To: design team
Subject: kick-off, 1-tonne lifting robot

A distribution company wants laser-navigated mobile robots that drive under its goods racks, lift them, carry them and set them down. It runs its own warehouses and pays its own fitters. We plan 200 robots a year.

**The rack (exists, can't change)**
- 920 x 1,200 mm on four 40 mm square legs, 840 mm clear between them. The underside, cross bearers included, is 528 mm above the floor.
- Rack and goods: 1,000 kg, centre of gravity 900 mm up and within 50 mm of the middle.

**What it must do**
- Fit inside the rack's outline, with at least 20 mm free above and at each side.
- Lift the legs at least 25 mm clear, within 10 s.
- Work in 1,300 mm aisles and turn off at right angles into another with a rack up, taking 4 s at most for the change of direction.
- Travel both ways at 0.7 m/s laden and 1.4 m/s empty.
- Climb 4% ramps and cross 3 mm floor joints laden, with 25 mm under the body.
- Run 5 hours on a charge, at 48 V to suit the site's chargers.

**Where it works**
- Dry indoor concrete, IP20, with people on foot around it. Personnel detection to ISO 3691-4.

**Upkeep**
- Site fitters change wearing parts with hand tools. One person must be able to release a dead robot so that it can be pushed out of an aisle.
- Own mass under 300 kg, for the workshop's hoist.

**Money and making**
- Works cost: 12,000 euros at most, bought parts included.
- We are a plate-working and machine-building shop. Tooling for the whole product is capped at 20,000 euros, and final assembly is a crew of two.

## Design

**What 1,000 kg under a 528 mm rack asks for**

I allow 280 kg for the robot, so 1,280 kg or 12.6 kN stands on the floor. On a 4% ramp the slope pulls with 502 N. Rolling resistance, taken as 1.5%, adds 188 N, so the wheels must push 690 N continuously. A start at 1 m/s² on the level needs 1,280 + 188 = 1,468 N for a moment.

Turning the robot with its rack is out: the rack's diagonal is 1,512 mm and the aisle 1,300. Either the robot crabs or it turns beneath a rack that stays still. Two steered drive modules would crab, but they take four servos. Two fixed drive wheels and a turntable take three, and the wheels need no steering bearings. I choose the turntable.

**Keeping the drive wheels pressed down**

The drive wheels sit at mid-length, with two casters ahead and two behind. Six wheels on a rigid frame would leave a drive wheel hanging over a dip. Sprung drive wheels fail for another reason: laden they need about 2.5 kN each, but 5 kN of spring would lift an empty robot of 2.75 kN off its casters.

So the load itself does the pressing. A rocker on each side joins a drive wheel to a rear caster, and a cross beam joins the front casters. The frame stands on three pins. The rocker pins lie 150 mm behind the drive axle and 205 mm ahead of the rear caster swivels, which puts about 40% of the weight on the drive wheels, laden or empty. A start then needs a friction of 1.47 / 5 = 0.29, before any weight shifts. The rockers swing 3.5 degrees and the beam 1 degree each way, to steel stops. Rubber buffers cushion the beam both ways, and each rocker as its wheel end drops.

A brake stop in reverse is the tipping case. At 1.25 m/s², which brakes and friction give together, the raised load and frame, whose centre of gravity is some 700 mm above the pins, shift their weight aft by 0.127 x 700 = 89 mm. A load 50 mm off centre adds 41. That makes 130 of the 150 mm to the rocker pins, so the nose stays down.

Each wheel has a 750 W servo of 2.4 N m behind a 20:1 right-angle gearbox: 2.4 x 20 x 0.92 = 44 N m, or 440 N at a 100 mm radius. The pair gives 880 N against 690. The peak is 130 N m a wheel, within the gearbox's 150, and gives 2,600 N. The gearbox's taper rollers carry 6 kN and see about 2.5 at rest, so the wheel needs no bearings of its own. The motor brakes hold 3.2 x 20 / 0.1 = 640 N each, 1.28 kN against the ramp's 502 N.

The wheel is 200 x 60 mm, a polyurethane rubber tyre bonded to an iron hub. I turn the hub from continuous-cast bar, which saves a pattern.

**Sixty millimetres of lift with the middle left open**

A scissor is the obvious flat lift. The load and some 75 kg of moving head weigh 10.5 kN, though, so with its arms 15 degrees above level it needs 10.5 / tan 15° = 39 kN of push. One central screw would block the middle, where I want one camera looking up at the rack's code and one looking down at the floor's. Three 25 x 5 ball screws on a 130 mm radius leave it free.

One 400 W servo with a 30:1 reducer turns all three by one toothed belt. Three servos would cost more and would have to be kept in step. The weight asks 10.5 kN x 5 mm / 2π = 8.4 N m before friction, about 260 N of belt pull on a 31.8 mm pitch radius. At 90 rpm the plate rises 7.5 mm/s, so 60 mm takes 8 s.

The price is a single belt. Ball screws back-drive, so the motor's brake holds the load only through that belt. If the plate sinks off its upper switch, the controller stops the travel. That doesn't hold the rack. A hold that outlasts the belt is missed, so before the robot's release each screw must get a spring-applied brake of its own, which also closes if the belt breaks during a lift. Their torque, current, room and price have to be worked out.

Three 30 mm posts in oil-filled bronze bushes take the side loads and carry the hard stops, 3 mm beyond each switch. The pad's top stands at 503 mm lowered and 563 raised.

**Turning the rack**

In an aisle the rack stays still and the robot turns. Where there is room the rack may turn instead, which is harder on the drive. Rack and goods, taken as a uniform block, have an inertia of 1,000 x (0.92² + 1.2²) / 12 = 190 kg m². Reaching 60 deg/s in one second takes 200 N m. A 400 W servo gives 1.27 x 40 x 6 x 0.88 = 268 N m, of which I count on 265, through a 40:1 reducer and a 17-tooth pinion in a 102-tooth slewing ring. The teeth push the pinion aside with 265 / 0.153 / cos 20° = 1.8 kN, and with 4.2 at the peak, so I buy a reducer with a taper-roller output for 5.5 kN. No cable crosses this joint.

**A frame for a plate shop**

The frame is laser-cut S355, mostly 8 and 12 mm, welded into a box with outriggers. A cast base would eat the tooling money. Welding pulls plates about, so the deck's six seats for screws and guides are bored and faced afterwards in one set-up. Otherwise the posts would bind. The pin eyes are also reamed after welding. The carrier is 15 mm plate, its seats for nuts and posts likewise cut together.

IP20 keeps out a 12.5 mm ball, but the floor camera looks through a 100 mm hole in the base, and the lift motor comes out through one of 100 x 76. A 3 mm acrylic pane is glued over the first, and a 1.5 mm steel lid screwed under the second. The battery covers the two windows that lighten the base, and under the wheel motors the plate is left solid.

The covers are vacuum-formed ABS, split across the middle. Both lower halves come off one tool and both upper halves off another. At 200 a year that suits the tooling budget better than injection moulds, though whether it fits isn't shown yet.

**Seeing all round from under a load**

Two safety lidars of 270 degrees, one at each end, look out through a slot that runs round the body from 205 to 275 mm. The slot's back wall falls away at 45 degrees, just inside their edge rays, which meet 30 mm off each flank. A contact edge wraps the tail. Stop buttons, contact edge and lidars go on two channels to a safety relay, which takes away the drive torque and lets the brakes close.

The 48 V, 40 Ah battery lies low in the tail. The drivers, controller and switchgear stand on a 6 mm aluminium tray, which forms the slot's ceiling and spreads the drivers' heat. Cables drop through eight grommets inside the waist and have loops to the rockers and the lift. A small buffer battery with a key and a latching button opens the wheel brakes of a dead robot.

**Assembly and service**

The rockers come in from the sides and the beam from above. Each is set down between its cheeks and held by one pin. Then come the floor camera's pane and the motor lid, the screws, guides, belt, battery and lidars. The loaded tray follows, and its harness is plugged in while the sides are still open. The skirts slide in under the tray. Carrier, turn drive and slewing ring go on as one head, then the guard, the load plate and the upper shells.

The shells slide off fore and aft under the load plate. A belt change means taking the head off. With the shells and skirts off, a wheel is held by one locknut.

**Check against the memo**

The model doesn't yet have the changes this text names: its lift screws still have no brakes of their own, its base is still open round wheels and casters, its lidars still scan about 235 mm up, its body still sits too low for the foot of a ramp, and it is still too long to fit under a crosswise rack.

- Rack fit: met with the rack lengthwise, missed with it crosswise, when the tail stands out by 80 mm and the nose by 57. Over the contact edge and buttons the robot is 1,057 mm long, and over its screw heads 782 wide. That leaves 29 mm a side, and 25 above the lowered pad, against 20. To fit crosswise too, it would have to be at least 137 mm shorter, with battery, casters and lidars laid out afresh. Question to the buyer, to be answered before release: may it stand out on crosswise runs?
- Legs clear: met, 563 - 528 = 35 mm against 25, less what pad and tyres give. Lift time: met, 8 s of the 10.
- Aisle: met. The rack stays still, and the contact edge sweeps a circle of 1,136 mm beneath it. The rack then goes down the next aisle crosswise, with 50 mm free at each end. Change of direction: met by calculation, 2.5 s of the 4, with one-second ramps.
- Speed: met both ways, 1.57 m/s empty at 3,000 rpm against 1.4, and held to 0.8 laden against 0.7.
- Ramp: met, 880 N against 690.
- Floor joints of 3 mm: to be tested. A brake stop with the load well off centre may need a friction of 0.55 by my estimate, so the floor should give 0.6, to be measured on site.
- Under the body: met unladen on a flat floor, 30 mm, and 26 under the motor lid's screws, against 25. Missed at the foot of a 4% ramp, where the nose, 185 mm ahead of the casters' contact, comes down to 30 - 0.04 x 185 = 23 mm. Before release the body must be raised by at least 3 mm, plus the tyres' squash under load, which has to be worked out.
- Run time: 1,920 Wh over an estimated mean of 330 W is 5.8 h against 5; to be tested. Supply: met for the nominal 48 V. The buyer must still confirm that the site's chargers give the pack's 54.6 V.
- IP20: met at the top and sides, missed underneath, where the base is open round wheels and casters. Before release, sheet-metal boxes over them must close it to a 12.5 mm ball; the gaps where the rockers move have to be worked out.
- Personnel detection: missed. The lidars scan about 235 mm up and the nose has no contact edge, so anything lower ahead goes unseen. Behind, the contact edge gives only 30 mm after it switches, too little for a stop from full speed. Routes must be kept clear of anything so low. Before release the scan plane must come down well below 200 mm, to meet the standard's lying test body of that diameter. Slot, cross beam, rockers, battery and wheel room need a new layout for it. The aisle also leaves only 190 mm beside the rack, or 50 crosswise, where the standard wants 500 for people on foot. How they are kept out of such aisles must be settled with the buyer.
- Upkeep: to be tested. Wheels, casters and belt come off with hand tools, though the belt is a slow job. The bushes are press fits and need a puller. Release of a dead robot: provided; pushing it laden is to be tested.
- Mass: 280 kg estimated as modelled; to be weighed. The lift screws' brakes and the boxes over wheels and casters come on top, and together must stay under 20 kg.
- Tooling: not costed. Forming tools and welding jigs need quotes against the 20,000 euros.
- Crew of two: not shown; hand lifts and hours are to be tried on the first robot.
- Works cost: not costed. Bought parts and shop hours must be added up against the 12,000 euros. The single lift motor, the passive suspension, the laser-cut frame and the shared forming tools serve it.

design.py (build123d, millimetres) builds the pieces and their assembly, and ends with product, the parts list, where each made piece names the folder of its shop programs. Its other words: bodies: what moves as one, the first standing still; joins: how the copies of a body hold; joints: a tree, each at 0 in the pose drawn; stops: copies that meet at the end of a range; couples: gears, screws, belts and cables; rolls: how it runs on the floor; cables: drawn only; order: each copy with the way it comes from, and how far; show: about six seconds of the product at work; along: threaded on before the wire is fixed; bends: pressed aside as the other moves; in_place: wound, tied or threaded where it sits; carries: the load of its use; yearly: how many are made in a year; spec: the ratings, loads, sizes and flows of such a product; drives: what moves each axis; tools: tool points with their payload; unit: two parts of one bought reducer or screw. Part 1 of 4:

FILE: design.py
"""1.0 t laser-navigated lifting robot, under its rack. The nose points to -y."""
import functools
import math

from build123d import *


# Covers
LENGTH, WIDTH, TURNING_R = 1000, 780, 528
NOSE_BLEND_R, CORNER_R, EDGE_R = 150, 25, 10
CLEARANCE, LEDGE_Z, SHELL_TOP = 30, 205, 430
WALL = 4
DRAFT = 1.5  # for the forming tools
# The slot's back wall falls away at 45 degrees, inside the edge rays of both lidars, which meet 30 off each flank
WAIST_NOSE, WAIST_SIDE, WAIST_R = (98, 325), (365, 58), 80
WAIST_DRAFT, WAIST_FOOT_R, WAIST_TOP, SEAM, SKIRT_LIFT = 5, 6, 273, 2, 1.5
# The lidars scan about 235 above the floor and the nose has no contact edge, so the routes must be kept clear of anything lower.
LIDAR_Y, LIDAR_HOLE, LIDAR_D, LIDAR_Z, LIDAR_TOP = -420, 100, 65, 172, 268
LIDAR_BASE, LIDAR_SLOT = (62, 28, 8), 76  # the skirt slides off past the lidar; a second one watches the tail
SHIELD, SHIELD_T, SHIELD_Z, SHIELD_PITCH = (120, 170, 77), 2, 197, 84  # across, along, high
STOP_D, STOP_Z, POWER_Z, BUTTON_HOLE = 30, 370, 100, 22.3
RESET_X = 125  # the stop circuit's reset button, beside the tail's stop button
NOSE_SCREW_Z, NOSE_SCREW_PITCH = 414, 55
PANEL_W, PANEL_H, PANEL_T, PANEL_Z, PANEL_ANGLE = 180, 42, 2, 124, 32.5
PORT_PITCH, PORT_HOLE, PANEL_SCREW_GRID = 56, 16.2, (166, 28)
NOSE_POST = (130, 476)
SIDE_POST_X, SIDE_POST_YS = 365, (250, 335)  # their screws stand 15 further in, clear of the ledge's rounded edge
TAIL_POST, POST_AF, ACCESS_HOLE = (155, 476), 17, 11  # a driver reaches the skirts' screws through the tray
SIDE_SCREW_Y, SIDE_SCREW_Z, LAMP_Y, LAMP_Z = 290, 320, 60, 380
SKIRT_HOLE, SHELL_HOLE = 6.6, 5.5  # oversize, for the play of formed ABS
HATCH, HATCH_WINDOW, HATCH_GRID, HATCH_Y, HATCH_T = (230, 110), (190, 80, 10), (210, 94), 410, 2
CHARGE, CHARGE_Z, CHARGE_DEPTH, CHARGE_PITCH = (130, 50), 115, 40, 100
CONTACT_D, CONTACT_PITCH, CONTACT_HOLE = 40, 70, 44
INLET_X, INLET_Z = -105, 100  # the socket for a hand charger, beside the contacts
BUMPER, BUMPER_Z, BUMPER_WRAP, BUMPER_GAP = (40, 40, 12), 55, 45, 0.2  # high, deep, edge radius; it gives 30 after it has switched
BUMPER_PITCH, BUMPER_ANGLES, BUMPER_LEAD_X, BUMPER_LEAD_HOLE = 100, (25, 42), -110, 10
BRACKET_T, BRACKET_FOOT, BRACKET_HOLE_BACK = 4, 36, 26
NOSE_BRACKET_W, NOSE_NOTCH, NOSE_FOOT_PITCH = 190, (40, 70, 8), 150
SIDE_BRACKET_W, SIDE_FOOT_PITCH, CHARGE_BRACKET_W = 44, 24, 130

# Welded frame
THIN, THICK, HEAVY, BEAM_T = 8, 12, 15, 20  # plate thicknesses
BASE_INSET, CAMERA_HOLE, MOTOR_WINDOW = 6, 100, (100, 76)  # the base plate's edge backs the skirts and the bumper
BASE_WINDOWS = [((0, 120), (200, 80)), ((0, 295), (190, 140))]  # middle, size; the battery covers both, and the strip between them ties the rear bulkhead's feet
MOTOR_LID, MOTOR_LID_GRID, PANE = (120, 96, 1.5), (106, 82), (108, 3)  # they close the lift motor's way out and the floor camera's hole
SPOT, SPOT_MARGIN = 0.5, 2  # seats are faced after welding, so that screws and guides stand parallel
BOX_X, FRONT_Y = 150, -294  # inner faces of the plates
DECK_TOP, DECK_HALF, DECK_FRONT, DECK_REAR, DECK_EAR = 275, 164, -228, 250, 92
DECK_NOSE_HALF, DECK_TAIL_HALF = 96, 56  # a tongue at each end carries a lidar's shield
FRAME_SHOULDER, TOWER_HALF = 170, 54  # the frame's front corners stay under the slot; only the bulkhead's middle rises to the deck
DRIVE_WINDOW = (96, 196, -166)  # across, along, middle
NOTCH_W, OUTRIGGER_TOP, CABLE_WINDOW, CABLE_WINDOW_AT = 28, 130, (64, 36, 12), (104, 222)
CHEEK_W, CHEEK_TOP, NOSE_CHEEK_W, NOSE_RIB_X, NOSE_RIB_TOP = 72, 155, 90, 26, 74
BEAM_STOP_X, BEAM_STOP_L = 105, 50
LUG, LUG_Y, KEY_SLOT = (30, 14), -273, (11, 76)  # the slot in the tray takes a hex key's short arm
DECK_EYES, PLATE_EYE_PCD, EYE_SEAT_D = ((110, -160), (110, 160)), 560, 30  # for M10 eye bolts, DIN 580: the chassis, and the whole robot

# Running gear
# With 1,000 kg centred 900 above the floor, a ramp of 1 m/s2, the brakes' 1.25 m/s2 and a floor step of 3 need a friction of about 0.3, and a step of 5 needs 0.4.
# The load may lie 75 off centre in any direction: all six wheels then stay down in a brake stop either way, which needs 0.55, so the floor must give 0.6.
# At rest a pin lifts with the load 185 aft, 210 toward a front corner or 250 aside. The frame then leans onto steel stops, 3.5 degrees aft
# or 1.2 aside, with both drive wheels still on the floor and the rack's legs clear of it.
# Laden, it takes floor steps of 3 at a creep and of 5 at 0.3 m/s; a higher sill needs a ramp.
WHEEL_D, WHEEL_W, TRACK = 200, 60, 640
HUB_D, HUB_RECESS_D, HUB_RECESS, HUB_HOLES = 170, 146, (8, 16), (25, 96)
AXLE_D, WHEEL_KEY = 30, (8, 7, 32, 3.3)  # DIN 6885 A: wide, high, long, depth in the hub
ROCKER_X, PIVOT_Y, PIVOT_Z, ROCKER_SWING = 272, 150, 120, 3.5  # the wheel follows a hump or a dip of 15 between the casters
ARM_BOTTOM, ARM_TIP, ROCKER_NOSE_R, ROCKER_TOP = 80, 160, 62, 186
BEAM_TOP, BEAM_NECK_TOP, BEAM_NECK_X, BEAM_BLEND_R = 170, 190, 170, 30  # its neck is 20 x 48: 150 MPa at the weld toe on a step of 5, with the load 75 forward
CASTER_Y, FRONT_CASTER_X, REAR_CASTER, BEAM_SWING = 340, 240, (250, 355), 1  # one front caster may stand 8 above the other
CASTER_H, CASTER_PLATE, CASTER_GRID, CASTER_PLATE_T, CASTER_PLATE_R = 130, (100, 85), (80, 60), 6, 10  # top plate to EN 12532
CASTER_WHEEL_D, CASTER_TRAIL, CASTER_ROOM, REAR_CASTER_ROOM = 100, 25, 86, 90  # the rear ones swing forward with their rockers
PIN_D, BOSS_D, BOSS_L, BOSS_BORE, END_PLAY = 25, 50, 60, 32, 0.5
PIVOT_BUSH = dict(inside=PIN_D, outside=BOSS_BORE, length=32, flange_d=39, flange_t=3.5)  # ISO 2795
PIN_OUT, PIN_SLOT, KEEPER, KEEPER_PITCH = 14, (5.2, 4), (60, 22, 5), 40
BUFFER_D, BUFFER_H, ROCKER_BUFFER, BEAM_BUFFER = 25, 40, 62, 70  # they cushion the last 1 to 2 mm before the steel stops
GEARBOX_D, GEARBOX_W, GEARBOX_NECK, GEARBOX_PILOT, GEARBOX_PCD = 116, 90, 75, 80, 100
MOTOR_TILT, WHEEL_RATIO = 5, 20
BIG_SERVO = dict(side=80, flange=10, pilot=70, pcd=90, screw=6, shaft=19, reach=35, length=165)
SMALL_SERVO = dict(side=60, flange=8, pilot=50, pcd=70, screw=5, shaft=14, reach=30, length=130)  # 400 W, 60 flange

# Lift. Heights are those with the plate on its lower hard stop.
STROKE, OVERRUN, RISE = 60, 3, 30  # from switch to switch; from each switch to its hard stop; how far up it stands as drawn
SCREW_R, SCREW_D, LEAD, JOURNAL_D, SCREW_TOP = 130, 25, 5, 20, 482
BEARING_D, BEARING_W = 47, 20.6  # 3204
HOUSING_D, HOUSING_L, HOUSING_FLANGE_D, HOUSING_PCD, HOUSING_T, FLANGE_T = 62, 22, 108, 86, 7, 10
CAP_T, CAP_BORE, SPACER_D, SPACER_BORE = 8, 41, 27, 20.2  # a third of the lift's peak force bends the cap with 140 MPa
NUT_Z, NUT_D, NUT_L, NUT_FLANGE_D, NUT_PCD = 363, 40, 51, 62, 51  # SFU2505, DIN 69051
NUT_HOUSING_D, NUT_HOUSING_PCD, NUT_SPIGOT_L, NUT_HOUSING_BORE = 68, 56, 6, 28
DOWEL_D, DOWEL_L, DOWEL_OUT, DOWEL_HOLE_L, DOWEL_PLAY = 5, 16, 5, 14, 0.2  # it clocks the nut housing
PULLEY_TEETH, PULLEY_D, PULLEY_W, BELT_W, BELT_T = 40, 62.5, 30, 25, 1.7  # HTD 5M
SHAFT_KEY, WASHER_D, WASHER_T = (6, 6, 25, 2.8), 30, 6  # DIN 6885 A
REDUCER_D, REDUCER_L, REDUCER_PILOT, REDUCER_PCD, REDUCER_SHOULDER = 80, 100, 60, 70, 16  # size 80 planetary
PILOT_DEPTH, SHAFT_WAY = 3.5, 32
LIFT_MOTOR_Y, LIFT_RATIO, MOTOR_PLATE, MOTOR_PLATE_GRID = -215, 30, (150, 96, 10), (126, 50)
BELT_SLACK, BELT_TAKE_UP, TONGUE_L = 9, 3, 6  # the motor plate's travel, in and out; the tension screw stays in its tongue
GUIDE_R, GUIDE_D, GUIDE_BORE, GUIDE_HEAD_D, GUIDE_SPIGOT_D = 232, 30, 38, 42, 20
GUIDE_BUSH = dict(inside=GUIDE_D, outside=GUIDE_BORE, length=30, flange_d=46, flange_t=4)  # ISO 2795
GUIDE_HOUSING_D, GUIDE_FLANGE_D, GUIDE_PCD, GUIDE_BELOW, GUIDE_ABOVE = 50, 80, 66, 7, 88
RELIEF_R, RELIEF_D = 1, 29  # where the grinding wheel runs out
COLLAR_L = 12
SWITCH_LAG, SENSING_GAP = 2, 1  # a switch lets go when the collar's lower edge is this far past its axis; the gap is half its range
CARRIER_Z, CARRIER_R, CARRIER_EAR, GUARD_R, GUARD_T, GUARD_Z = 434, 212, 70, 258, 1.5, (362, 482)
GUARD_GAP = 8

# Turntable
MODULE, PINION_TEETH, RING_TEETH, BACKLASH, TURN_RATIO = 3, 17, 102, 0.2, 40
RING_D, RACE_D, RING_H, RING_STEP, OUTER_PCD, INNER_PCD, RING_BOLTS = 420, 365, 40, 6, 394, 336, 12
PLATE_D, PLATE_T, PLATE_BORE, PAD_T, PAD_D, PAD_BORE, WINDOW_D, WINDOW_T = 680, 10, 120, 4, 670, 380, 160, 3
HOME_ANGLE = -60
RING_SEAT, RING_SEAT_D, PLATE_SEAT, PLATE_SEAT_BORE = 2, 426, 1, 296  # milled seats: the carrier's leaves a spigot, the plate's is a recess
# The teeth push the pinion aside with 1.8 kN at rated torque and 4.2 kN at the peak, so this reducer's shaft runs in taper rollers.
TURN_FLANGE, TURN_PILOT, TURN_PCD, TURN_SHAFT, TURN_SHOULDER = (90, 12), (80, 8), 100, 22, (30, 10)  # size 90 planetary
PINION_W, PINION_KEY = 34, (6, 6, 28, 2.8)  # DIN 6885 A

# Electrics
TRAY_T, TRAY_INSET, GROMMET_HOLE, GROMMET_ROOM = 6, 1, 34, 44
BATTERY, BATTERY_Y, BATTERY_FOOT_PITCH = (280, 325, 145), 55, 220
BATTERY_PLUG, BATTERY_PLUG_X, BATTERY_PLUG_Z = (46, 22, 30), -100, 140  # across, high, long; it pulls straight out toward the tail
BATTERY_SOCKET, BATTERY_SOCKET_X, BATTERY_WAY = (20, 12), 110, (92, 276)
PORT_DEPTH, ELBOW_D, ELBOW_DEPTH, ELBOW_H = 20, 15, 26, 30  # angled M12 plugs stand behind the service panel's fittings
DRIVER, DRIVER_X, DRIVER_YS, DRIVER_GRID = (80, 124, 42), 315, (-5, 155), (56, 136)
CONTROLLER, CONTROLLER_Y, CONTROLLER_GRID = (170, 110, 55), -400, (184, 80)
CASE, CASE_AT, CASE_GRID = (70, 100, 42), (305, -160), (46, 112)  # the release battery on the left, the brake chopper on the right
BOARD, BOARD_AT, BOARD_GRID, SPACER_L = (130, 80, 1.6), (-245, -335), (120, 70), 10
BOARD_PLUGS = {"release": -47, "supply": -31, "channel A": -16, "channel B": 1, "wheel brakes": 20, "lift brakes": 42}
BOARD_PLUG_Y, BOARD_LOGIC_PLUG = 34, (59, -15)
SPEAKER_AT, SPEAKER_GRID, ANTENNA_AT, ANTENNA_PITCH = (215, -385), 56, (300, -320), 60
RAIL_L, RAIL_Y, RAIL_PITCH = 460, 395, 215  # top hat 35 x 7.5, EN 60715
SWITCHGEAR = {"Terminal block": (-170, 110, 60), "Precharge relay": (-102, 23, 85), "Contactor": (-67, 45, 85), "Breaker": (18, 27, 78),
              "Logic breaker": (42, 18, 78), "Fuse holder": (66, 27, 70), "Converter": (108, 55, 105), "Safety relay": (182, 90, 112)}  # x, wide, high
BRANCH_FUSE, BRANCH_PITCH, BRANCH_SUNK = (9, 29, 22), 22, 10  # maxi blade fuse, ISO 8820-3
GEAR_DEPTH, DRIVER_PLUGS = 86, {"motor": -42, "encoder": -14, "bus": 14, "supply": 42}
DRIVER_BACK_PLUGS = {"safety": 0, "link": -40}
CAMERA_PITCH, CAMERA_WAY, CAMERA_WAY_D, LIDAR_GRID = 58, (40, 40), 20, 40
SADDLE, SADDLE_AT = (34, 10, 70), [(365, -170), (365, 75), (213.5, 275)]
LIDAR_ANGLE, LIDAR_BRACKET_W, LIDAR_BOLT_PITCH, LIDAR_BOLT_Z = (70, 35, 6), 70, 44, 151

# Rack and its load
RACK_W, RACK_L, RACK_H, RACK_CLEAR, TUBE, TUBE_WALL = 920, 1200, 1108, 528, 40, 2
BEARER, BEARER_YS, SHELF_T = (50, 15), (-260, -90, 90, 260), 2
CARTON, CARTON_X, CARTON_PITCH, CARTONS_A_SHELF = (660, 136, 165), 26, 139, 8

# Fits and fasteners
SLIP, PRESS, BUSH_PLAY, LEAD_IN, CHAMFER = 0.05, 0.04, 0.03, 0.5, 1
THREAD_L = {"skirt post": 15, "ball nut": 14, "carrier": 18, "guide post": 20, "tension": 18, "guard": 10, "shield": 10}  # blind threads
INSERT_D, BUTTON_NUT_H, PORT_NUT_H = 5, 7, 5
PITCH = {3: 0.5, 4: 0.7, 5: 0.8, 6: 1, 8: 1.25, 10: 1.5}
CLEAR = {3: 3.4, 4: 4.5, 5: 5.5, 6: 6.6, 8: 9, 10: 11}
HEADS = {"ISO4762": {3: (5.5, 3, 2.5), 4: (7, 4, 3), 5: (8.5, 5, 4), 6: (10, 6, 5), 8: (13, 8, 6), 10: (16, 10, 8)},
         "ISO7380": {3: (5.7, 1.65, 2), 4: (7.6, 2.2, 2.5), 5: (9.5, 2.75, 3), 6: (10.5, 3.3, 4), 8: (14, 4.4, 5)},
         "ISO10642": {6: (13.44, 3.72, 4), 8: (17.92, 4.96, 5), 10: (22.4, 6.2, 6)}}  # across, high, key
# Screws in metal are set with medium-strength threadlocker. The bushes carry their own oil; ball screws and the ring's teeth are greased.
FASTENERS = {
    "Caster screw": "ISO4762 M8x16", "Gearbox screw": "ISO4762 M8x30", "Wheel motor screw": "ISO4762 M6x20",
    "Keeper screw": "ISO4762 M6x16", "Housing screw": "ISO10642 M6x25", "Guide screw": "ISO4762 M6x20",
    "Ball nut screw": "ISO4762 M6x20", "Carrier screw": "ISO10642 M6x30", "Guide post screw": "ISO10642 M8x25",
    "Collar screw": "ISO10642 M8x25", "Servo screw": "ISO4762 M5x16", "Lift reducer screw": "ISO10642 M6x20",
    "Turn reducer screw": "ISO4762 M6x25", "Shaft screw": "ISO10642 M8x25", "Motor plate screw": "ISO7380 M8x20",
    "Tension screw": "ISO4762 M5x30", "Ring screw": "ISO4762 M10x35", "Load plate screw": "ISO10642 M10x25",
    "Guard screw": "ISO7380 M5x10", "Tray screw": "ISO4762 M6x16", "Post screw": "ISO10642 M6x20",
    "Skirt screw": "ISO7380 M5x16", "Shell screw": "ISO7380 M4x8", "Foot screw": "ISO4762 M4x10",
    "Unit screw": "ISO4762 M4x10", "Rail screw": "ISO7380 M4x6", "Board screw": "ISO4762 M3x6",
    "Lidar screw": "ISO4762 M4x12", "Lidar bracket screw": "ISO4762 M6x16", "Battery screw": "ISO4762 M8x12",
    "Charge screw": "ISO4762 M5x10", "Bumper screw": "ISO7380 M4x10", "Panel screw": "ISO7380 M3x10",
    "Hatch screw": "ISO7380 M4x6", "Camera screw": "ISO4762 M4x12", "Shield screw": "ISO7380 M4x10",
    "Lid screw": "ISO7380 M4x8"}

UP, DOWN, LEFT, RIGHT, FORE, AFT = (0, 0, 1), (0, 0, -1), (-1, 0, 0), (1, 0, 0), (0, -1, 0), (0, 1, 0)
SIDES = (-1, 1)
STANDING = (Align.CENTER, Align.CENTER, Align.MIN)


def polar(r, angle):
    return (r * math.cos(math.radians(angle)), r * math.sin(math.radians(angle)))


def circle_of(d, count, start=0, at=(0, 0)):
    return [(at[0] + x, at[1] + y) for x, y in (polar(d / 2, start + 360 * k / count) for k in range(count))]


def grid(across, along, at=(0, 0)):
    return [(at[0] + i * across / 2, at[1] + j * along / 2) for j in SIDES for i in SIDES]


def pair(x, y):
    return [(-x, y), (x, y)]


def both_halves(points):
    """An outline from its right half."""
    return [*points, *((-x, *rest) for x, *rest in reversed(points))]


def stop_height(underside, lever, swing):
    """The height of an edge, so far from the pin, that an arm's underside meets at the end of its swing."""
    turn = math.radians(swing)
    return round(PIVOT_Z - (PIVOT_Z - underside) / math.cos(turn) - lever * math.tan(turn), 1)


# Sizes that follow from those above
FLOOR_Z, DECK_Z = CLEARANCE + THIN, DECK_TOP - THICK
SHELL_Z = DECK_TOP + TRAY_T
AXLE_Z, PAD_TOP = WHEEL_D / 2, CASTER_H + THICK
CHEEK_GAP = BOSS_L + 2 * (PIVOT_BUSH["flange_t"] + END_PLAY)
CHEEK_OUT = CHEEK_GAP / 2 + THICK
OUTRIGGER_Y, REAR_Y, DECK_END = PIVOT_Y - CHEEK_W / 2 - THIN, PIVOT_Y + CHEEK_W / 2, THICK - FRONT_Y
BEAM_BOTTOM = FLOOR_Z + BUFFER_H
NOTCH_Z, BEAM_STOP_Z = stop_height(ARM_BOTTOM, CHEEK_W / 2 + THIN, ROCKER_SWING), stop_height(BEAM_BOTTOM, BEAM_STOP_X + THICK, BEAM_SWING)
PIN_L = 2 * CHEEK_OUT + PIN_OUT
KEEPER_DROP = PIN_D / 2 - PIN_SLOT[1] + KEEPER[1] / 2
GEARBOX_X = ROCKER_X - HEAVY / 2
HUB_SEAT = (TRACK - WHEEL_W) / 2 + HUB_RECESS[0] - GEARBOX_X
HUB_WEB = WHEEL_W - sum(HUB_RECESS)
BEARING_Z = DECK_TOP + HOUSING_T - BEARING_W
PULLEY_Z = DECK_TOP + REDUCER_SHOULDER
SPACER_H = REDUCER_SHOULDER - HOUSING_T
SHOULDER_Z = PULLEY_Z + PULLEY_W
SCREW_FOOT = BEARING_Z - 10 - SHOULDER_Z
NUT_HOUSING_L = CARRIER_Z + SPOT - NUT_Z - FLANGE_T
NUT_SEAT = NUT_L - FLANGE_T + 1
GUIDE_SHOULDER_Z = DECK_TOP + GUIDE_ABOVE + GUIDE_BUSH["flange_t"]
TRAVEL = STROKE + 2 * OVERRUN
GUIDE_L = GUIDE_ABOVE + GUIDE_BELOW + 2 * GUIDE_BUSH["flange_t"] + TRAVEL
GUIDE_HEAD_L = CARRIER_Z + SPOT - GUIDE_SHOULDER_Z
COLLAR_Z = GUIDE_SHOULDER_Z - GUIDE_L - COLLAR_L
LIMIT_Z = [COLLAR_Z + OVERRUN + up - SWITCH_LAG for up in (0, STROKE)]
CARRIER_TOP = CARRIER_Z + HEAVY
RING_Z = CARRIER_TOP - RING_SEAT
PLATE_Z = RING_Z + RING_H - PLATE_SEAT
PINION_Y = -MODULE * (RING_TEETH - PINION_TEETH) / 2
RACK_Z = PLATE_Z + PLATE_T + PAD_T + RISE - RACK_CLEAR
LEAN = math.tan(math.radians(DRAFT))
PANEL_R = TURNING_R - (PANEL_Z - CLEARANCE) * LEAN + 0.2
NOSE_BRACKET_H = SHELL_TOP - EDGE_R - SHELL_Z
SIDE_BRACKET_H = SIDE_SCREW_Z - SHELL_Z + 12
LIDAR_HEELS = (-CASTER_Y - CHEEK_OUT, -2 * LIDAR_Y - CASTER_Y - CHEEK_OUT)  # on the nose cheek, and on the charge bracket
CHARGE_BRACKET_H = LIDAR_Z - 4 - FLOOR_Z
CHARGE_BACK = LIDAR_HEELS[1] + BRACKET_T
BATTERY_BACK = BATTERY_Y + BATTERY[1]

# Hole patterns
LIFT_ANGLES = (90, 210, 330)
SCREWS = [polar(SCREW_R, a) for a in LIFT_ANGLES]
GUIDES = [polar(GUIDE_R, a) for a in LIFT_ANGLES]
HOUSING_BOLTS, GUIDE_BOLTS, REDUCER_BOLTS = (circle_of(d, 4, 45) for d in (HOUSING_PCD, GUIDE_PCD, REDUCER_PCD))
NUT_HOUSING_ANGLES = (-145, -75, 75, 145)  # from the outward way, so that a driver reaches them inside the slewing ring
NUT_HOUSING_BOLTS = [polar(NUT_HOUSING_PCD / 2, a) for a in NUT_HOUSING_ANGLES]
HUB_WINDOWS, CASTER_BOLTS = circle_of(HUB_HOLES[1], 6, 30), grid(*CASTER_GRID)
BELT_CORNERS = [SCREWS[0], SCREWS[1], (0, LIFT_MOTOR_Y), SCREWS[2]]
HOUSING_HOLES = [p for at in SCREWS for p in circle_of(HOUSING_PCD, 4, 45, at)]
GUIDE_HOLES = [p for at in GUIDES for p in circle_of(GUIDE_PCD, 4, 45, at)]
NUT_HOLES = [polar(NUT_PCD / 2, a) for a in (45, 90, 135, 225, 270, 315)]
NUT_HOUSING_HOLES = [p for at, turn in zip(SCREWS, LIFT_ANGLES) for a in NUT_HOUSING_ANGLES for p in circle_of(NUT_HOUSING_PCD, 1, turn + a, at)]
DOWEL_AT = (-NUT_HOUSING_PCD / 2, 0)
DOWELS = [polar(SCREW_R + DOWEL_AT[0], a) for a in LIFT_ANGLES]
MOTOR_PLATE_HOLES = grid(*MOTOR_PLATE_GRID, (0, LIFT_MOTOR_Y))
MOTOR_LID_HOLES = grid(*MOTOR_LID_GRID, (0, LIFT_MOTOR_Y))
TURN_HOLES = circle_of(TURN_PCD, 4, 45, (0, PINION_Y))
DECK_EYE_HOLES, PLATE_EYE_HOLES = [p for at in DECK_EYES for p in pair(*at)], circle_of(PLATE_EYE_PCD, 4, 45)
OUTER_HOLES, INNER_HOLES = circle_of(OUTER_PCD, RING_BOLTS, 15), circle_of(INNER_PCD, RING_BOLTS, 15)
HOME_AT = polar(INNER_PCD / 2, HOME_ANGLE)
GEARBOX_HOLES = circle_of(GEARBOX_PCD, 6, 30)
ROCKER_HOLES = circle_of(GEARBOX_PCD, 6, 30 - MOTOR_TILT, (0, AXLE_Z))
KEEPER_HOLES = pair(KEEPER_PITCH / 2, PIVOT_Z - KEEPER_DROP)
LIDAR_BOLTS = pair(LIDAR_BOLT_PITCH / 2, LIDAR_BOLT_Z)
SHIELD_HOLES = pair(SHIELD_PITCH / 2, DECK_Z + THICK / 2)
LIMIT_HOLES = [(GUIDES[1][1], z) for z in LIMIT_Z]
UP_CAMERA_HOLES, DOWN_CAMERA_HOLES = circle_of(CAMERA_PITCH, 2), circle_of(CAMERA_PITCH, 2, 90)
FRONT_POSTS = [*pair(NOSE_POST[0], -NOSE_POST[1]), *(p for y in SIDE_POST_YS for p in pair(SIDE_POST_X, -y))]
REAR_POSTS = [*pair(*TAIL_POST), *(p for y in SIDE_POST_YS for p in pair(SIDE_POST_X, y))]
BUFFERS = [*pair(ROCKER_X, PIVOT_Y - ROCKER_BUFFER), *pair(BEAM_BUFFER, -CASTER_Y)]
BATTERY_HOLES = pair(BATTERY_FOOT_PITCH / 2, BATTERY_BACK + 12)
CHARGE_HOLES = pair(CHARGE_PITCH / 2, CHARGE_BACK - BRACKET_HOLE_BACK)
TRAY_HOLES = [*pair(85, -290), *pair(136, -190), *pair(136, 230)]
DECK_WAYS = pair(122, 85)
GROMMETS = [*pair(118, -250), *DECK_WAYS, *pair(212, 10), *pair(*BATTERY_WAY)]
DRIVERS = [(s * DRIVER_X, y) for y in DRIVER_YS for s in SIDES]
SADDLES = [p for at in SADDLE_AT for p in pair(*at)]
UNIT_HOLES = [*SADDLES, *(p for at in DRIVERS for p in grid(*DRIVER_GRID, at)), *grid(*CONTROLLER_GRID, (0, CONTROLLER_Y)),
              *grid(SPEAKER_GRID, SPEAKER_GRID, SPEAKER_AT), *circle_of(ANTENNA_PITCH, 2, 90, ANTENNA_AT), *(p for at in pair(*CASE_AT) for p in grid(*CASE_GRID, at))]
RAIL_HOLES = [(k * RAIL_PITCH, RAIL_Y) for k in (-1, 0, 1)]
BOARD_HOLES = grid(*BOARD_GRID, BOARD_AT)
FOOT_HOLES = [*grid(NOSE_FOOT_PITCH, LENGTH - 2 * (WALL + BRACKET_HOLE_BACK)),
              *(p for s in SIDES for p in grid(WIDTH - 2 * (WALL + BRACKET_HOLE_BACK), SIDE_FOOT_PITCH, (0, s * SIDE_SCREW_Y)))]
NOSE_SCREW_XS = [(k - 1.5) * NOSE_SCREW_PITCH for k in range(4)]
HATCH_HOLES = grid(*HATCH_GRID, (0, HATCH_Y))


def facing(origin, way, across=None):
    """A place whose z points along way."""
    return Location(Plane(origin=origin, x_dir=across, z_dir=way))


def on_wall(foot_z, z, reach=LENGTH / 2, turn=0, along=0):
    """A place on a cover's outer wall, its z pointing out."""
    return Rot(0, 0, turn) * Pos(along, (z - foot_z) * LEAN - reach, z) * Rot(90 - DRAFT, 0, 0)


def on_panel(along, up=0):
    """A place on the back of the curved service panel, in the panel's coordinates."""
    return Pos(0, up, -PANEL_R) * Rot(0, math.degrees(along / PANEL_R), 0) * Pos(0, 0, PANEL_R)


PANEL_PLACE = on_wall(CLEARANCE, PANEL_Z, TURNING_R, PANEL_ANGLE)
PORTS = [on_panel(k * PORT_PITCH) for k in (-1, 0, 1)]
PANEL_SCREWS = [on_panel(*p) for p in grid(*PANEL_SCREW_GRID)]
POWER_PLACE = on_wall(CLEARANCE, POWER_Z)
STOP_PLACES = [on_wall(SHELL_Z, STOP_Z, turn=t) for t in (0, 180)]
RESET_PLACE = on_wall(SHELL_Z, STOP_Z, along=-RESET_X)
LAMP_PLACES = [on_wall(SHELL_Z, LAMP_Z, WIDTH / 2, 90 * s, -s * LAMP_Y) for s in SIDES]
SHELL_SCREWS = [*(on_wall(SHELL_Z, NOSE_SCREW_Z, along=x) for x in NOSE_SCREW_XS),
                *(on_wall(SHELL_Z, SIDE_SCREW_Z, WIDTH / 2, 90 * s, -s * SIDE_SCREW_Y) for s in SIDES)]  # of one half
BUMPER_SCREWS = [*(on_wall(CLEARANCE, BUMPER_Z, along=s * BUMPER_PITCH / 2) for s in SIDES),
                 *(on_wall(CLEARANCE, BUMPER_Z, TURNING_R, s * a) for a in BUMPER_ANGLES for s in SIDES)]
BUMPER_THREADS = [q * Pos(0, 0, BUMPER_GAP) * Rot(180, 0, 0) for q in BUMPER_SCREWS]
BUMPER_LEAD = on_wall(CLEARANCE, BUMPER_Z, along=BUMPER_LEAD_X)
INLET_PLACE = on_wall(CLEARANCE, INLET_Z, along=-INLET_X)
CONTACT_PLACES = [on_wall(CLEARANCE, CHARGE_Z, along=s * CONTACT_PITCH / 2) for s in SIDES]


# Features, used inside BuildPart
def disc(d, z0, z1, at=(0, 0), mode=Mode.ADD):
    with Locations((*at, z0)):
        Cylinder(d / 2, z1 - z0, align=STANDING, mode=mode)


def holes(points, d, z0, z1):
    with Locations(*[(x, y, z0) for x, y in points]):
        Cylinder(d / 2, z1 - z0, align=STANDING, mode=Mode.SUBTRACT)


def bore(d, z0, z1):
    holes([(0, 0)], d, z0, z1)


def groove(inner_d, outer_d, z0, z1):
    with BuildSketch(Plane.XY.offset(z0)) as s:
        Circle(outer_d / 2)
        Circle(inner_d / 2, mode=Mode.SUBTRACT)
    extrude(s.sketch, z1 - z0, mode=Mode.SUBTRACT)


def pierce(places, d, depth):
    """Holes along -z of each place."""
    with Locations(*[p * Pos(0, 0, -depth) for p in places]):
        Cylinder(d / 2, depth + 1, align=STANDING, mode=Mode.SUBTRACT)


def tapped(places, size, depth):
    """Blind threads, drilled four pitches deeper."""
    pierce(places, size, depth)
    pierce(places, size - PITCH[size], depth + 4 * PITCH[size])


def countersunk(places, size, depth):
    across = HEADS["ISO10642"][size][0]
    pierce(places, CLEAR[size], depth)
    with Locations(*[p * Pos(0, 0, (size - across) / 2) for p in places]):
        Cone(size / 2, across / 2, (across - size) / 2, align=STANDING, mode=Mode.SUBTRACT)


def lead_in(places, d):
    """Chamfers the mouth of a bore, which also clears the root of the pilot that goes in."""
    with Locations(*[p * Pos(0, 0, -LEAD_IN) for p in places]):
        Cone(d / 2, d / 2 + LEAD_IN, LEAD_IN, align=STANDING, mode=Mode.SUBTRACT)


def on_top(points, z):
    return [Pos(x, y, z) for x, y in points]


def underneath(points, z):
    return [Pos(x, y, z) * Rot(180, 0, 0) for x, y in points]


def block(across, along, z0, z1, at=(0, 0), r=0, mode=Mode.ADD):
    with BuildSketch(Plane.XY.offset(z0)) as s:
        with Locations(at):
            RectangleRounded(across, along, r) if r else Rectangle(across, along)
    extrude(s.sketch, z1 - z0, mode=mode)


def prism(points, thickness):
    """A plate through (x, y) corners; a third number rounds that corner."""
    with BuildSketch() as s:
        Polygon(*[p[:2] for p in points], align=None)
        for x, y, r in (p for p in points if len(p) == 3):
            fillet(s.vertices().sort_by_distance((x, y, 0))[0], r)
    extrude(s.sketch, thickness, dir=UP)


def hexagon(af, z0, z1, mode=Mode.ADD):
    with BuildSketch(Plane.XY.offset(z0)) as s:
        RegularPolygon(af / 2, 6, major_radius=False)
    extrude(s.sketch, z1 - z0, mode=mode)


def turned(*profile):
    """A body of revolution through (diameter, z) corners; a third number chamfers that corner."""
    with BuildSketch(Plane.XZ) as s:
        Polygon(*[(p[0] / 2, p[1]) for p in profile], align=None)
        for d, z, size in (p for p in profile if len(p) == 3):
            chamfer(s.vertices().sort_by_distance((d / 2, z, 0))[0], size)
    revolve(s.sketch, Axis.Z)


def keyway(key, d, z0, z1):
    block(d / 2 + key[3], key[0], z0, z1, ((d / 2 + key[3]) / 2, 0), mode=Mode.SUBTRACT)


def key_floor(key, d):
    return d / 2 + key[3] - key[1] - 0.3


def key_seat(key, d, z):
    with BuildSketch(Plane((key_floor(key, d), 0, z), UP, RIGHT)) as s:
        SlotOverall(key[2], key[0])
    extrude(s.sketch, d, mode=Mode.SUBTRACT)


def hull(corners, r):
    """A sketch that lies r outside the corners."""
    with BuildSketch() as s:
        Polygon(*corners, align=None)
        offset(amount=r)
    return s.sketch


def teeth(count, inner_r, outer_r, more):
    """An involute wheel of 20 degrees with a tooth on +x, its teeth thicker by more on the pitch circle."""
    pitch_r, pressure = MODULE * count / 2, math.radians(20)
    base_r = pitch_r * math.cos(pressure)

    def half(r):
        a = math.acos(min(base_r / r, 1))
        return math.degrees((math.pi * MODULE / 2 + more) / (2 * pitch_r) + math.tan(pressure) - pressure - math.tan(a) + a)

    start = max(inner_r, base_r)
    flank = (start, (start + outer_r) / 2, outer_r)
    with BuildSketch() as tooth:
        with BuildLine():
            for side in SIDES:
                ThreePointArc(*[polar(r, side * half(r)) for r in flank])
                Polyline(polar(start, side * half(start)), polar(inner_r - 1, side * half(start)), (inner_r - 2, 0))
            ThreePointArc(*[polar(outer_r, k * half(outer_r)) for k in (-1, 0, 1)])
        make_face()
    with BuildSketch() as s:
        Circle(inner_r)
        with PolarLocations(0, count):
            add(tooth.sketch)
    return s.sketch


# Covers
def plan(inset):
    """The body seen from above: its turning circle, flattened at the ends and sides."""
    with BuildSketch() as s:
        Circle(TURNING_R - inset)
        Rectangle(WIDTH - 2 * inset, LENGTH - 2 * inset, mode=Mode.INTERSECT)
        fillet([v for v in s.vertices() if abs(v.X) < WIDTH / 3], NOSE_BLEND_R - inset)
        fillet(s.vertices().group_by(lambda v: round(abs(v.X)))[-1], CORNER_R - inset)
    return s.sketch


@functools.cache
def tier(z0, z1, inset):
    """One storey of the body, solid; with inset, the room inside its cover."""
    with BuildPart() as p:
        extrude(Plane.XY.offset(z0) * plan(inset), z1 - inset - z0, dir=UP, taper=DRAFT)
        fillet(p.edges().group_by(Axis.Z)[-1], EDGE_R - inset)
    return p.part


def waist_plan(inset):
    with BuildSketch() as s:
        Polygon(*both_halves([(WAIST_NOSE[0], -WAIST_NOSE[1]), (WAIST_SIDE[0], -WAIST_SIDE[1]), WAIST_SIDE, WAIST_NOSE]), align=None)
        fillet(s.vertices(), WAIST_R)
        offset(amount=-inset)
    return s.sketch


@functools.cache
def base_body(inset):
    """The lower storey with the waist that rises through the lidar slot."""
    ledge, slope = LEDGE_Z - inset, math.tan(math.radians(WAIST_DRAFT))
    with BuildPart() as p:
        add(tier(CLEARANCE, LEDGE_Z, inset))
        extrude(Plane.XY.offset(ledge - 5) * waist_plan(inset + 1 - (inset + 5) * slope), WAIST_TOP + 10 - ledge, dir=UP, taper=WAIST_DRAFT)
        fillet(p.faces().filter_by(Plane.XY).filter_by_position(Axis.Z, ledge - 1, ledge + 1)[0].inner_wires()[0].edges(), WAIST_FOOT_R + inset)
    return p.part


@functools.cache
def skirt_blank():
    with BuildPart() as p:
        add(base_body(0))
        add(base_body(WALL), mode=Mode.SUBTRACT)
        block(2 * WIDTH, LENGTH, 0, WAIST_TOP, (0, -(LENGTH + SEAM) / 2), mode=Mode.INTERSECT)
        holes([(0, LIDAR_Y)], LIDAR_HOLE, LEDGE_Z - 2 * WALL, LEDGE_Z + 1)
        block(LIDAR_SLOT, FRONT_Y - LIDAR_Y, LEDGE_Z - 2 * WALL, WAIST_TOP, (0, (FRONT_Y + LIDAR_Y) / 2), mode=Mode.SUBTRACT)
    return p.part


def make_front_skirt():
    with BuildPart() as p:
        add(skirt_blank())
        pierce(on_top(FRONT_POSTS, LEDGE_Z), SKIRT_HOLE, 2 * WALL)
        pierce([POWER_PLACE], BUTTON_HOLE, 2 * WALL)
        pierce([PANEL_PLACE * q for q in PORTS], PORT_HOLE, 2 * WALL)
        pierce([PANEL_PLACE * q for q in PANEL_SCREWS], CLEAR[3], 2 * WALL)
    return p.part


def make_rear_skirt():  # off the front skirt's tool
    with BuildPart() as p:
        add(skirt_blank())
        pierce(on_top([(x, -y) for x, y in REAR_POSTS], LEDGE_Z), SKIRT_HOLE, 2 * WALL)
        pierce(BUMPER_SCREWS, CLEAR[4], 2 * WALL)
        pierce([BUMPER_LEAD], BUMPER_LEAD_HOLE, 2 * WALL)
        pierce(CONTACT_PLACES, CONTACT_HOLE, 2 * WALL)
        pierce([INLET_PLACE], BUTTON_HOLE, 2 * WALL)
    return p.part


@functools.cache
def shell_blank():
    """Half of the upper shell. It hangs on its brackets, clear of the tray, and slides off under the load plate."""
    with BuildPart() as p:
        add(tier(SHELL_Z, SHELL_TOP, 0))
        add(tier(SHELL_Z, SHELL_TOP, WALL), mode=Mode.SUBTRACT)
        block(2 * WIDTH, LENGTH, SHELL_Z + SEAM / 2, SHELL_TOP + 1, (0, -(LENGTH + SEAM) / 2), mode=Mode.INTERSECT)  # the seam
        bore(2 * (GUARD_R + GUARD_GAP), SHELL_Z, SHELL_TOP)
        pierce(STOP_PLACES[:1], BUTTON_HOLE, 2 * WALL)
        pierce(SHELL_SCREWS, SHELL_HOLE, 2 * WALL)
    return p.part


def make_front_shell():
    with BuildPart() as p:
        add(shell_blank())
        pierce(LAMP_PLACES, BUTTON_HOLE, 2 * WALL)
    return p.part


def make_rear_shell():  # off the front shell's tool
    with BuildPart() as p:
        add(shell_blank())
        block(*HATCH_WINDOW[:2], SHELL_Z, SHELL_TOP, (0, -HATCH_Y), HATCH_WINDOW[2], Mode.SUBTRACT)
        holes(grid(*HATCH_GRID, (0, -HATCH_Y)), INSERT_D, SHELL_Z, SHELL_TOP)
        pierce([RESET_PLACE], BUTTON_HOLE, 2 * WALL)
    return p.part


def make_service_panel():
    with BuildPart() as p:
        with BuildSketch(Plane(on_panel(-PANEL_W / 2) * Plane.YZ.location)):
            with Locations((0, PANEL_T / 2)):
                Rectangle(PANEL_H, PANEL_T)
        revolve(axis=Axis((0, 0, -PANEL_R), AFT), revolution_arc=math.degrees(PANEL_W / PANEL_R))
        pierce([q * Pos(0, 0, PANEL_T) for q in PORTS], PORT_HOLE, 2 * PANEL_T)
        pierce([q * Pos(0, 0, PANEL_T) for q in PANEL_SCREWS], CLEAR[3], 2 * PANEL_T)
    return p.part


def make_hatch():  # over the breaker and fuse
    with BuildPart() as p:
        block(*HATCH, 0, HATCH_T, r=8)
        holes(grid(*HATCH_GRID), CLEAR[4], 0, HATCH_T)
    return p.part


def make_tray():
    """The slot's ceiling; it carries the electrics and spreads their heat."""
    with BuildPart() as p:
        with BuildSketch():
            add(plan(TRAY_INSET))
            add(hull(BELT_CORNERS, HOUSING_FLANGE_D / 2 + 6), mode=Mode.SUBTRACT)
            for at, angle in zip(GUIDES, LIFT_ANGLES):
                SlotCenterPoint(polar((GUIDE_R + SCREW_R) / 2, angle), at, GUIDE_FLANGE_D + 6, mode=Mode.SUBTRACT)
            with Locations((0, LIFT_MOTOR_Y)):
                RectangleRounded(MOTOR_PLATE[0] + 10, MOTOR_PLATE[1] + 16, 8, mode=Mode.SUBTRACT)
            with Locations((0, LUG_Y)):
                RectangleRounded(LUG[0] + 24, 48, 8, mode=Mode.SUBTRACT)
            with Locations((0, LUG_Y - THICK - 10)):
                SlotOverall(KEY_SLOT[1], KEY_SLOT[0], rotation=90, mode=Mode.SUBTRACT)
        extrude(amount=TRAY_T)
        holes(GROMMETS, GROMMET_HOLE, 0, TRAY_T)
        holes(TRAY_HOLES, CLEAR[6], 0, TRAY_T)
        holes(FRONT_POSTS + REAR_POSTS, ACCESS_HOLE, 0, TRAY_T)
        holes([SPEAKER_AT, *circle_of(32, 6, 0, SPEAKER_AT)], 9, 0, TRAY_T)
        holes(UNIT_HOLES + RAIL_HOLES + FOOT_HOLES, 4, 0, TRAY_T)
        holes(BOARD_HOLES, 3, 0, TRAY_T)
    return p.part


def angle_bracket(width, height, lean, foot=BRACKET_FOOT, t=BRACKET_T):
    """A bent angle, its inner radius one thickness: its foot runs along +y from the origin, and its upright leans over the foot."""
    slope = math.tan(math.radians(lean))
    back = t / math.cos(math.radians(lean))
    with BuildSketch(Plane.YZ) as s:
        Polygon((0, 0), (foot, 0), (foot, t), (back + t * slope, t), (back + height * slope, height - t * slope), (height * slope, height), align=None)
        fillet(s.vertices().sort_by_distance((back, t, 0))[0], t)
        fillet(s.vertices().sort_by_distance((0, 0, 0))[0], 2 * t)
    extrude(s.sketch, width / 2, both=True)


NOSE_BRACKET_HOLES = [on_wall(0, NOSE_SCREW_Z - SHELL_Z, WALL, along=x) for x in NOSE_SCREW_XS]
SIDE_BRACKET_HOLES = [on_wall(0, SIDE_SCREW_Z - SHELL_Z, WALL)]


def make_nose_bracket():  # notched for the stop button
    with BuildPart() as p:
        angle_bracket(NOSE_BRACKET_W, NOSE_BRACKET_H, DRAFT)
        with BuildSketch(Plane(on_wall(0, NOSE_BRACKET_H, 0))):
            RectangleRounded(NOSE_NOTCH[0], 2 * NOSE_NOTCH[1], NOSE_NOTCH[2])
        extrude(amount=2 * BRACKET_T, both=True, mode=Mode.SUBTRACT)
        pierce(NOSE_BRACKET_HOLES, 4, WALL + 2 * BRACKET_T)
        holes(pair(NOSE_FOOT_PITCH / 2, BRACKET_HOLE_BACK), CLEAR[4], 0, BRACKET_T)
    return p.part


def make_side_bracket():
    with BuildPart() as p:
        angle_bracket(SIDE_BRACKET_W, SIDE_BRACKET_H, DRAFT)
        pierce(SIDE_BRACKET_HOLES, 4, WALL + 2 * BRACKET_T)
        holes(pair(SIDE_FOOT_PITCH / 2, BRACKET_HOLE_BACK), CLEAR[4], 0, BRACKET_T)
    return p.part


def make_charge_bracket():  # it also carries the rear lidar
    with BuildPart() as p:
        angle_bracket(CHARGE_BRACKET_W, CHARGE_BRACKET_H, 0)
        pierce([facing((x, 0, z), FORE) for x, z in pair(CHARGE_PITCH / 2, CHARGE_Z - FLOOR_Z)], CLEAR[5], 2 * BRACKET_T)
        pierce([facing((0, 0, CHARGE_Z - FLOOR_Z), FORE)], GROMMET_HOLE, 2 * BRACKET_T)
        pierce([facing((x, 0, z - FLOOR_Z), FORE) for x, z in LIDAR_BOLTS], CLEAR[6], 2 * BRACKET_T)
        holes(pair(CHARGE_PITCH / 2, BRACKET_HOLE_BACK), CLEAR[5], 0, BRACKET_T)
    return p.part


SHIELD_WINDOW = (LIDAR_D + 2, LIDAR_D + 2, LIDAR_BASE[2])
SHIELD_LIDAR = (0, -DECK_END - LIDAR_Y)


def make_lidar_shield():  # it closes the skirt's hole and slot from inside
    across, along, high = SHIELD
    with BuildPart() as p:
        angle_bracket(across, high, 0, along, SHIELD_T)
        block(*SHIELD_WINDOW[:2], 0, SHIELD_T, SHIELD_LIDAR, SHIELD_WINDOW[2], Mode.SUBTRACT)
        pierce([facing((x, 0, z - SHIELD_Z), FORE) for x, z in SHIELD_HOLES], CLEAR[4], 2 * SHIELD_T)
    return p.part


SKIRT_POST_L = LEDGE_Z - WALL - FLOOR_Z


def make_skirt_post():
    with BuildPart() as p:
        hexagon(POST_AF, 0, SKIRT_POST_L)
        tapped(underneath([(0, 0)], 0), 6, THREAD_L["skirt post"])
        tapped(on_top([(0, 0)], SKIRT_POST_L), 5, THREAD_L["skirt post"])
    return p.part


LIDAR_SHELF_HOLES = grid(LIDAR_GRID, LIDAR_GRID, (0, LIDAR_HEELS[0] - LIDAR_Y))
LIDAR_LEG_HOLES = [facing((x, 0, LIDAR_Z - z), FORE) for x, z in LIDAR_BOLTS]


def make_lidar_bracket():
    """The shelf runs along +y from the heel, the leg along +z; it is fitted leg down."""
    shelf, leg, wall = LIDAR_ANGLE
    with BuildPart() as p:
        with BuildSketch(Plane.YZ):
            Polygon((0, 0), (shelf, 0), (shelf, wall), (wall, wall), (wall, leg), (0, leg), align=None)
        extrude(amount=LIDAR_BRACKET_W / 2, both=True)
        holes(LIDAR_SHELF_HOLES, CLEAR[4], 0, wall)
        pierce(LIDAR_LEG_HOLES, CLEAR[6], wall)
    return p.part


# Frame. Upright plates are drawn flat, with y as the height above the floor.
def make_base_plate():
    with BuildPart() as p:
        with BuildSketch():
            add(plan(BASE_INSET))
            with Locations(*pair(FRONT_CASTER_X, -CASTER_Y)):
                Circle(CASTER_ROOM, mode=Mode.SUBTRACT)
            for x, y in pair(*REAR_CASTER):
                SlotCenterPoint((2 * x, 2 * y), (x, y), 2 * REAR_CASTER_ROOM, mode=Mode.SUBTRACT)
            for at, size in BASE_WINDOWS:
                with Locations(at):
                    RectangleRounded(*size, 30, mode=Mode.SUBTRACT)
            with Locations(*pair(WIDTH / 2, -6)):  # gearboxes
                RectangleRounded(WIDTH - 2 * (GEARBOX_X - GEARBOX_W - 6), 156, 12, mode=Mode.SUBTRACT)
            with Locations(*pair(WIDTH / 2, 0)):  # wheels
                RectangleRounded(WIDTH - TRACK + WHEEL_W + 8, 184, 8, mode=Mode.SUBTRACT)
            with Locations((0, LIFT_MOTOR_Y)):  # the lift motor comes out downward
                RectangleRounded(*MOTOR_WINDOW, 20, mode=Mode.SUBTRACT)
            Circle(CAMERA_HOLE / 2, mode=Mode.SUBTRACT)
        extrude(amount=THIN)
        countersunk(underneath(FRONT_POSTS + REAR_POSTS, 0), 6, THIN)
        holes(BUFFERS + BATTERY_HOLES, 8, 0, THIN)
        holes(CHARGE_HOLES, 5, 0, THIN)
        holes(MOTOR_LID_HOLES, 4, 0, THIN)
    return p.part


def make_motor_lid():
    with BuildPart() as p:
        block(*MOTOR_LID[:2], 0, MOTOR_LID[2], r=8)
        holes(grid(*MOTOR_LID_GRID), CLEAR[4], 0, MOTOR_LID[2])
    return p.part


def make_floor_pane():
    with BuildPart() as p:
        disc(PANE[0], 0, PANE[1])
    return p.part


def make_side_wall():
    with BuildPart() as p:
        prism([(FRONT_Y, FLOOR_Z), (REAR_Y, FLOOR_Z), (REAR_Y, DECK_Z), (DECK_FRONT, DECK_Z), (DECK_FRONT, FRAME_SHOULDER, 40), (FRONT_Y, FRAME_SHOULDER)], THIN)
        block(70, 110, 0, THIN, (-180, 130), 25, Mode.SUBTRACT)
        block(150, 130, 0, THIN, (0, 145), 35, Mode.SUBTRACT)
        holes(LIMIT_HOLES, 12, 0, THIN)
    return p.part


def make_front_bulkhead():
    with BuildPart() as p:
        prism(both_halves([(BOX_X + THIN, FLOOR_Z), (BOX_X + THIN, FRAME_SHOULDER), (TOWER_HALF, FRAME_SHOULDER, 12), (TOWER_HALF, DECK_Z)]), THICK)
        for at in pair(92, 115):
            block(76, 50, 0, THICK, at, 20, Mode.SUBTRACT)
        holes([(0, PIVOT_Z)], PIN_D, 0, THICK)
    return p.part


def outrigger_outline():
    """Out to the far cheek, back under the rocker, and up to the deck; the floor of that notch is the rocker's stop."""
    end, near, far = ROCKER_X + CHEEK_OUT, ROCKER_X - NOTCH_W / 2, ROCKER_X + NOTCH_W / 2
    return [(end, FLOOR_Z), (end, OUTRIGGER_TOP), (far, OUTRIGGER_TOP), (far, NOTCH_Z), (near, NOTCH_Z), (near, CHEEK_TOP), (DECK_HALF, DECK_Z)]

def make_rear_bulkhead():
    with BuildPart() as p:
        prism(both_halves(outrigger_outline()), THIN)
        block(BATTERY[0] + 6, 2 * (BATTERY[2] + 4), 0, THIN, (0, FLOOR_Z), 8, Mode.SUBTRACT)
        for at in pair(*CABLE_WINDOW_AT):
            block(*CABLE_WINDOW[:2], 0, THIN, at, CABLE_WINDOW[2], Mode.SUBTRACT)
    return p.part


def make_outrigger():
    with BuildPart() as p:
        prism([(BOX_X + THIN, FLOOR_Z), *outrigger_outline(), (BOX_X + THIN, DECK_Z)], THIN)
    return p.part


def cheek(width, top):
    prism(both_halves([(width / 2, FLOOR_Z), (width / 2, top - 12), (width / 2 - 12, top)]), THICK)
    holes([(0, PIVOT_Z)], PIN_D, 0, THICK)
    holes(KEEPER_HOLES, 6, 0, THICK)


def make_cheek():
    with BuildPart() as p:
        cheek(CHEEK_W, CHEEK_TOP)
    return p.part


def make_nose_cheek():
    with BuildPart() as p:
        cheek(NOSE_CHEEK_W, LIDAR_Z - 4)
        holes(LIDAR_BOLTS, 6, 0, THICK)
    return p.part


def make_nose_rib():
    with BuildPart() as p:
        prism(both_halves([(CHEEK_GAP / 2, FLOOR_Z), (CHEEK_GAP / 2, NOSE_RIB_TOP)]), THIN)
    return p.part


def make_beam_stop():
    with BuildPart() as p:
        prism(both_halves([(BEAM_STOP_L / 2, FLOOR_Z), (BEAM_STOP_L / 2, BEAM_STOP_Z)]), THICK)
    return p.part


SHIELD_THREADS = [facing((x, end * DECK_END, z - DECK_Z), (0, end, 0)) for end in SIDES for x, z in SHIELD_HOLES]


def make_deck():
    with BuildPart() as p:
        prism(both_halves([(DECK_NOSE_HALF, -DECK_END, 12), (DECK_NOSE_HALF, DECK_FRONT, 12), (DECK_HALF, DECK_FRONT, 6),
                           (DECK_HALF, DECK_REAR, 40), (DECK_TAIL_HALF, DECK_REAR, 12), (DECK_TAIL_HALF, DECK_END, 6)]), THICK)
        with BuildSketch():
            for at, angle in zip(GUIDES[1:], LIFT_ANGLES[1:]):
                SlotCenterPoint(polar((GUIDE_R + SCREW_R) / 2, angle), at, DECK_EAR)
        extrude(amount=THICK)
        block(*DRIVE_WINDOW[:2], 0, THICK, (0, DRIVE_WINDOW[2]), 12, Mode.SUBTRACT)
        holes(SCREWS, HOUSING_D, 0, THICK)
        holes(GUIDES, GUIDE_HOUSING_D, 0, THICK)
        holes(SCREWS, HOUSING_FLANGE_D + SPOT_MARGIN, THICK - SPOT, THICK)
        holes(GUIDES, GUIDE_FLANGE_D + SPOT_MARGIN, THICK - SPOT, THICK)
        lead_in(on_top(SCREWS, THICK - SPOT), HOUSING_D)
        lead_in(on_top(GUIDES, THICK - SPOT), GUIDE_HOUSING_D)
        holes(DECK_WAYS, GROMMET_ROOM, 0, THICK)
        holes([CAMERA_WAY], CAMERA_WAY_D, 0, THICK)
        holes(HOUSING_HOLES + GUIDE_HOLES + TRAY_HOLES, 6, 0, THICK)
        holes(MOTOR_PLATE_HOLES, 8, 0, THICK)
        holes(DECK_EYE_HOLES, 10, 0, THICK)
        holes(UP_CAMERA_HOLES + DOWN_CAMERA_HOLES, 4, 0, THICK)
        tapped(SHIELD_THREADS, 4, THREAD_L["shield"])
    return p.part


def make_tension_lug():
    with BuildPart() as p:
        prism(both_halves([(LUG[0] / 2, 0), (LUG[0] / 2, LUG[1])]), THICK)
        holes([(0, MOTOR_PLATE[2] / 2)], CLEAR[5], 0, THICK)
    return p.part


# Suspension and wheels
def make_rocker():
    knee, pad, tail = REAR_Y + THIN + 6, REAR_CASTER[1] - CASTER_PLATE[1] / 2 - 3, REAR_CASTER[1] + CASTER_PLATE[1] / 2 - 10
    with BuildPart() as p:
        prism([(0, ARM_BOTTOM), (knee, ARM_BOTTOM), (pad, PAD_TOP), (tail, PAD_TOP), (tail, ARM_TIP), (pad, ROCKER_TOP),
               (PIVOT_Y - BOSS_D, AXLE_Z + ROCKER_NOSE_R), (0, AXLE_Z + ROCKER_NOSE_R)], HEAVY)
        disc(2 * ROCKER_NOSE_R, 0, HEAVY, (0, AXLE_Z))
        holes([(0, AXLE_Z)], GEARBOX_PILOT, 0, HEAVY)
        holes([(PIVOT_Y, PIVOT_Z)], BOSS_D + 0.4, 0, HEAVY)
        holes(ROCKER_HOLES, CLEAR[8], 0, HEAVY)
    return p.part


def make_cross_beam():
    knee, tip = BEAM_STOP_X + THICK + 6, FRONT_CASTER_X + CASTER_PLATE[0] / 2 - 10
    with BuildPart() as p:
        prism(both_halves([(knee, BEAM_BOTTOM), (BEAM_NECK_X, PAD_TOP, BEAM_BLEND_R), (tip, PAD_TOP), (tip, ARM_TIP), (FRONT_CASTER_X - BEAM_T, BEAM_NECK_TOP),
                           (BEAM_NECK_X, BEAM_NECK_TOP), (knee, BEAM_TOP, BEAM_BLEND_R)]), BEAM_T)
        holes([(0, PIVOT_Z)], BOSS_D + 0.4, 0, BEAM_T)
    return p.part


def make_caster_pad():
    with BuildPart() as p:
        block(*CASTER_PLATE, 0, THICK, r=CASTER_PLATE_R)
        holes(CASTER_BOLTS, 8, 0, THICK)
    return p.part


def make_pivot_boss():
    with BuildPart() as p:
        turned((BOSS_BORE, 0, CHAMFER), (BOSS_D, 0, CHAMFER), (BOSS_D, BOSS_L, CHAMFER), (BOSS_BORE, BOSS_L, CHAMFER))
    return p.part


def make_pivot_pin():
    with BuildPart() as p:
        turned((0, 0), (PIN_D - SLIP, 0, CHAMFER), (PIN_D - SLIP, PIN_L, CHAMFER), (0, PIN_L))
        block(PIN_D, 2 * PIN_SLOT[1], PIN_L - PIN_OUT, PIN_L - PIN_OUT + PIN_SLOT[0], (0, -PIN_D / 2), mode=Mode.SUBTRACT)
    return p.part


def make_keeper():  # axle holder in the manner of DIN 15058
    with BuildPart() as p:
        block(*KEEPER[:2], 0, KEEPER[2], r=3)
        holes(pair(KEEPER_PITCH / 2, 0), CLEAR[6], 0, KEEPER[2])
    return p.part


def make_wheel_hub():
    inner, outer = HUB_RECESS[0], WHEEL_W - HUB_RECESS[1]
    with BuildPart() as p:
        turned((AXLE_D, inner, LEAD_IN), (HUB_RECESS_D, inner), (HUB_RECESS_D, 0, CHAMFER), (HUB_D, 0), (HUB_D, WHEEL_W),
               (HUB_RECESS_D, WHEEL_W, CHAMFER), (HUB_RECESS_D, outer), (AXLE_D, outer, LEAD_IN))
        holes(HUB_WINDOWS, HUB_HOLES[0], 0, WHEEL_W)
        keyway(WHEEL_KEY, AXLE_D, 0, WHEEL_W)
    return p.part


def make_tyre():
    with BuildPart() as p:
        turned((HUB_D, 0), (WHEEL_D, 0), (WHEEL_D, WHEEL_W), (HUB_D, WHEEL_W))
        fillet(p.edges().filter_by(GeomType.CIRCLE).group_by(SortBy.RADIUS)[-1], 5)
    return p.part
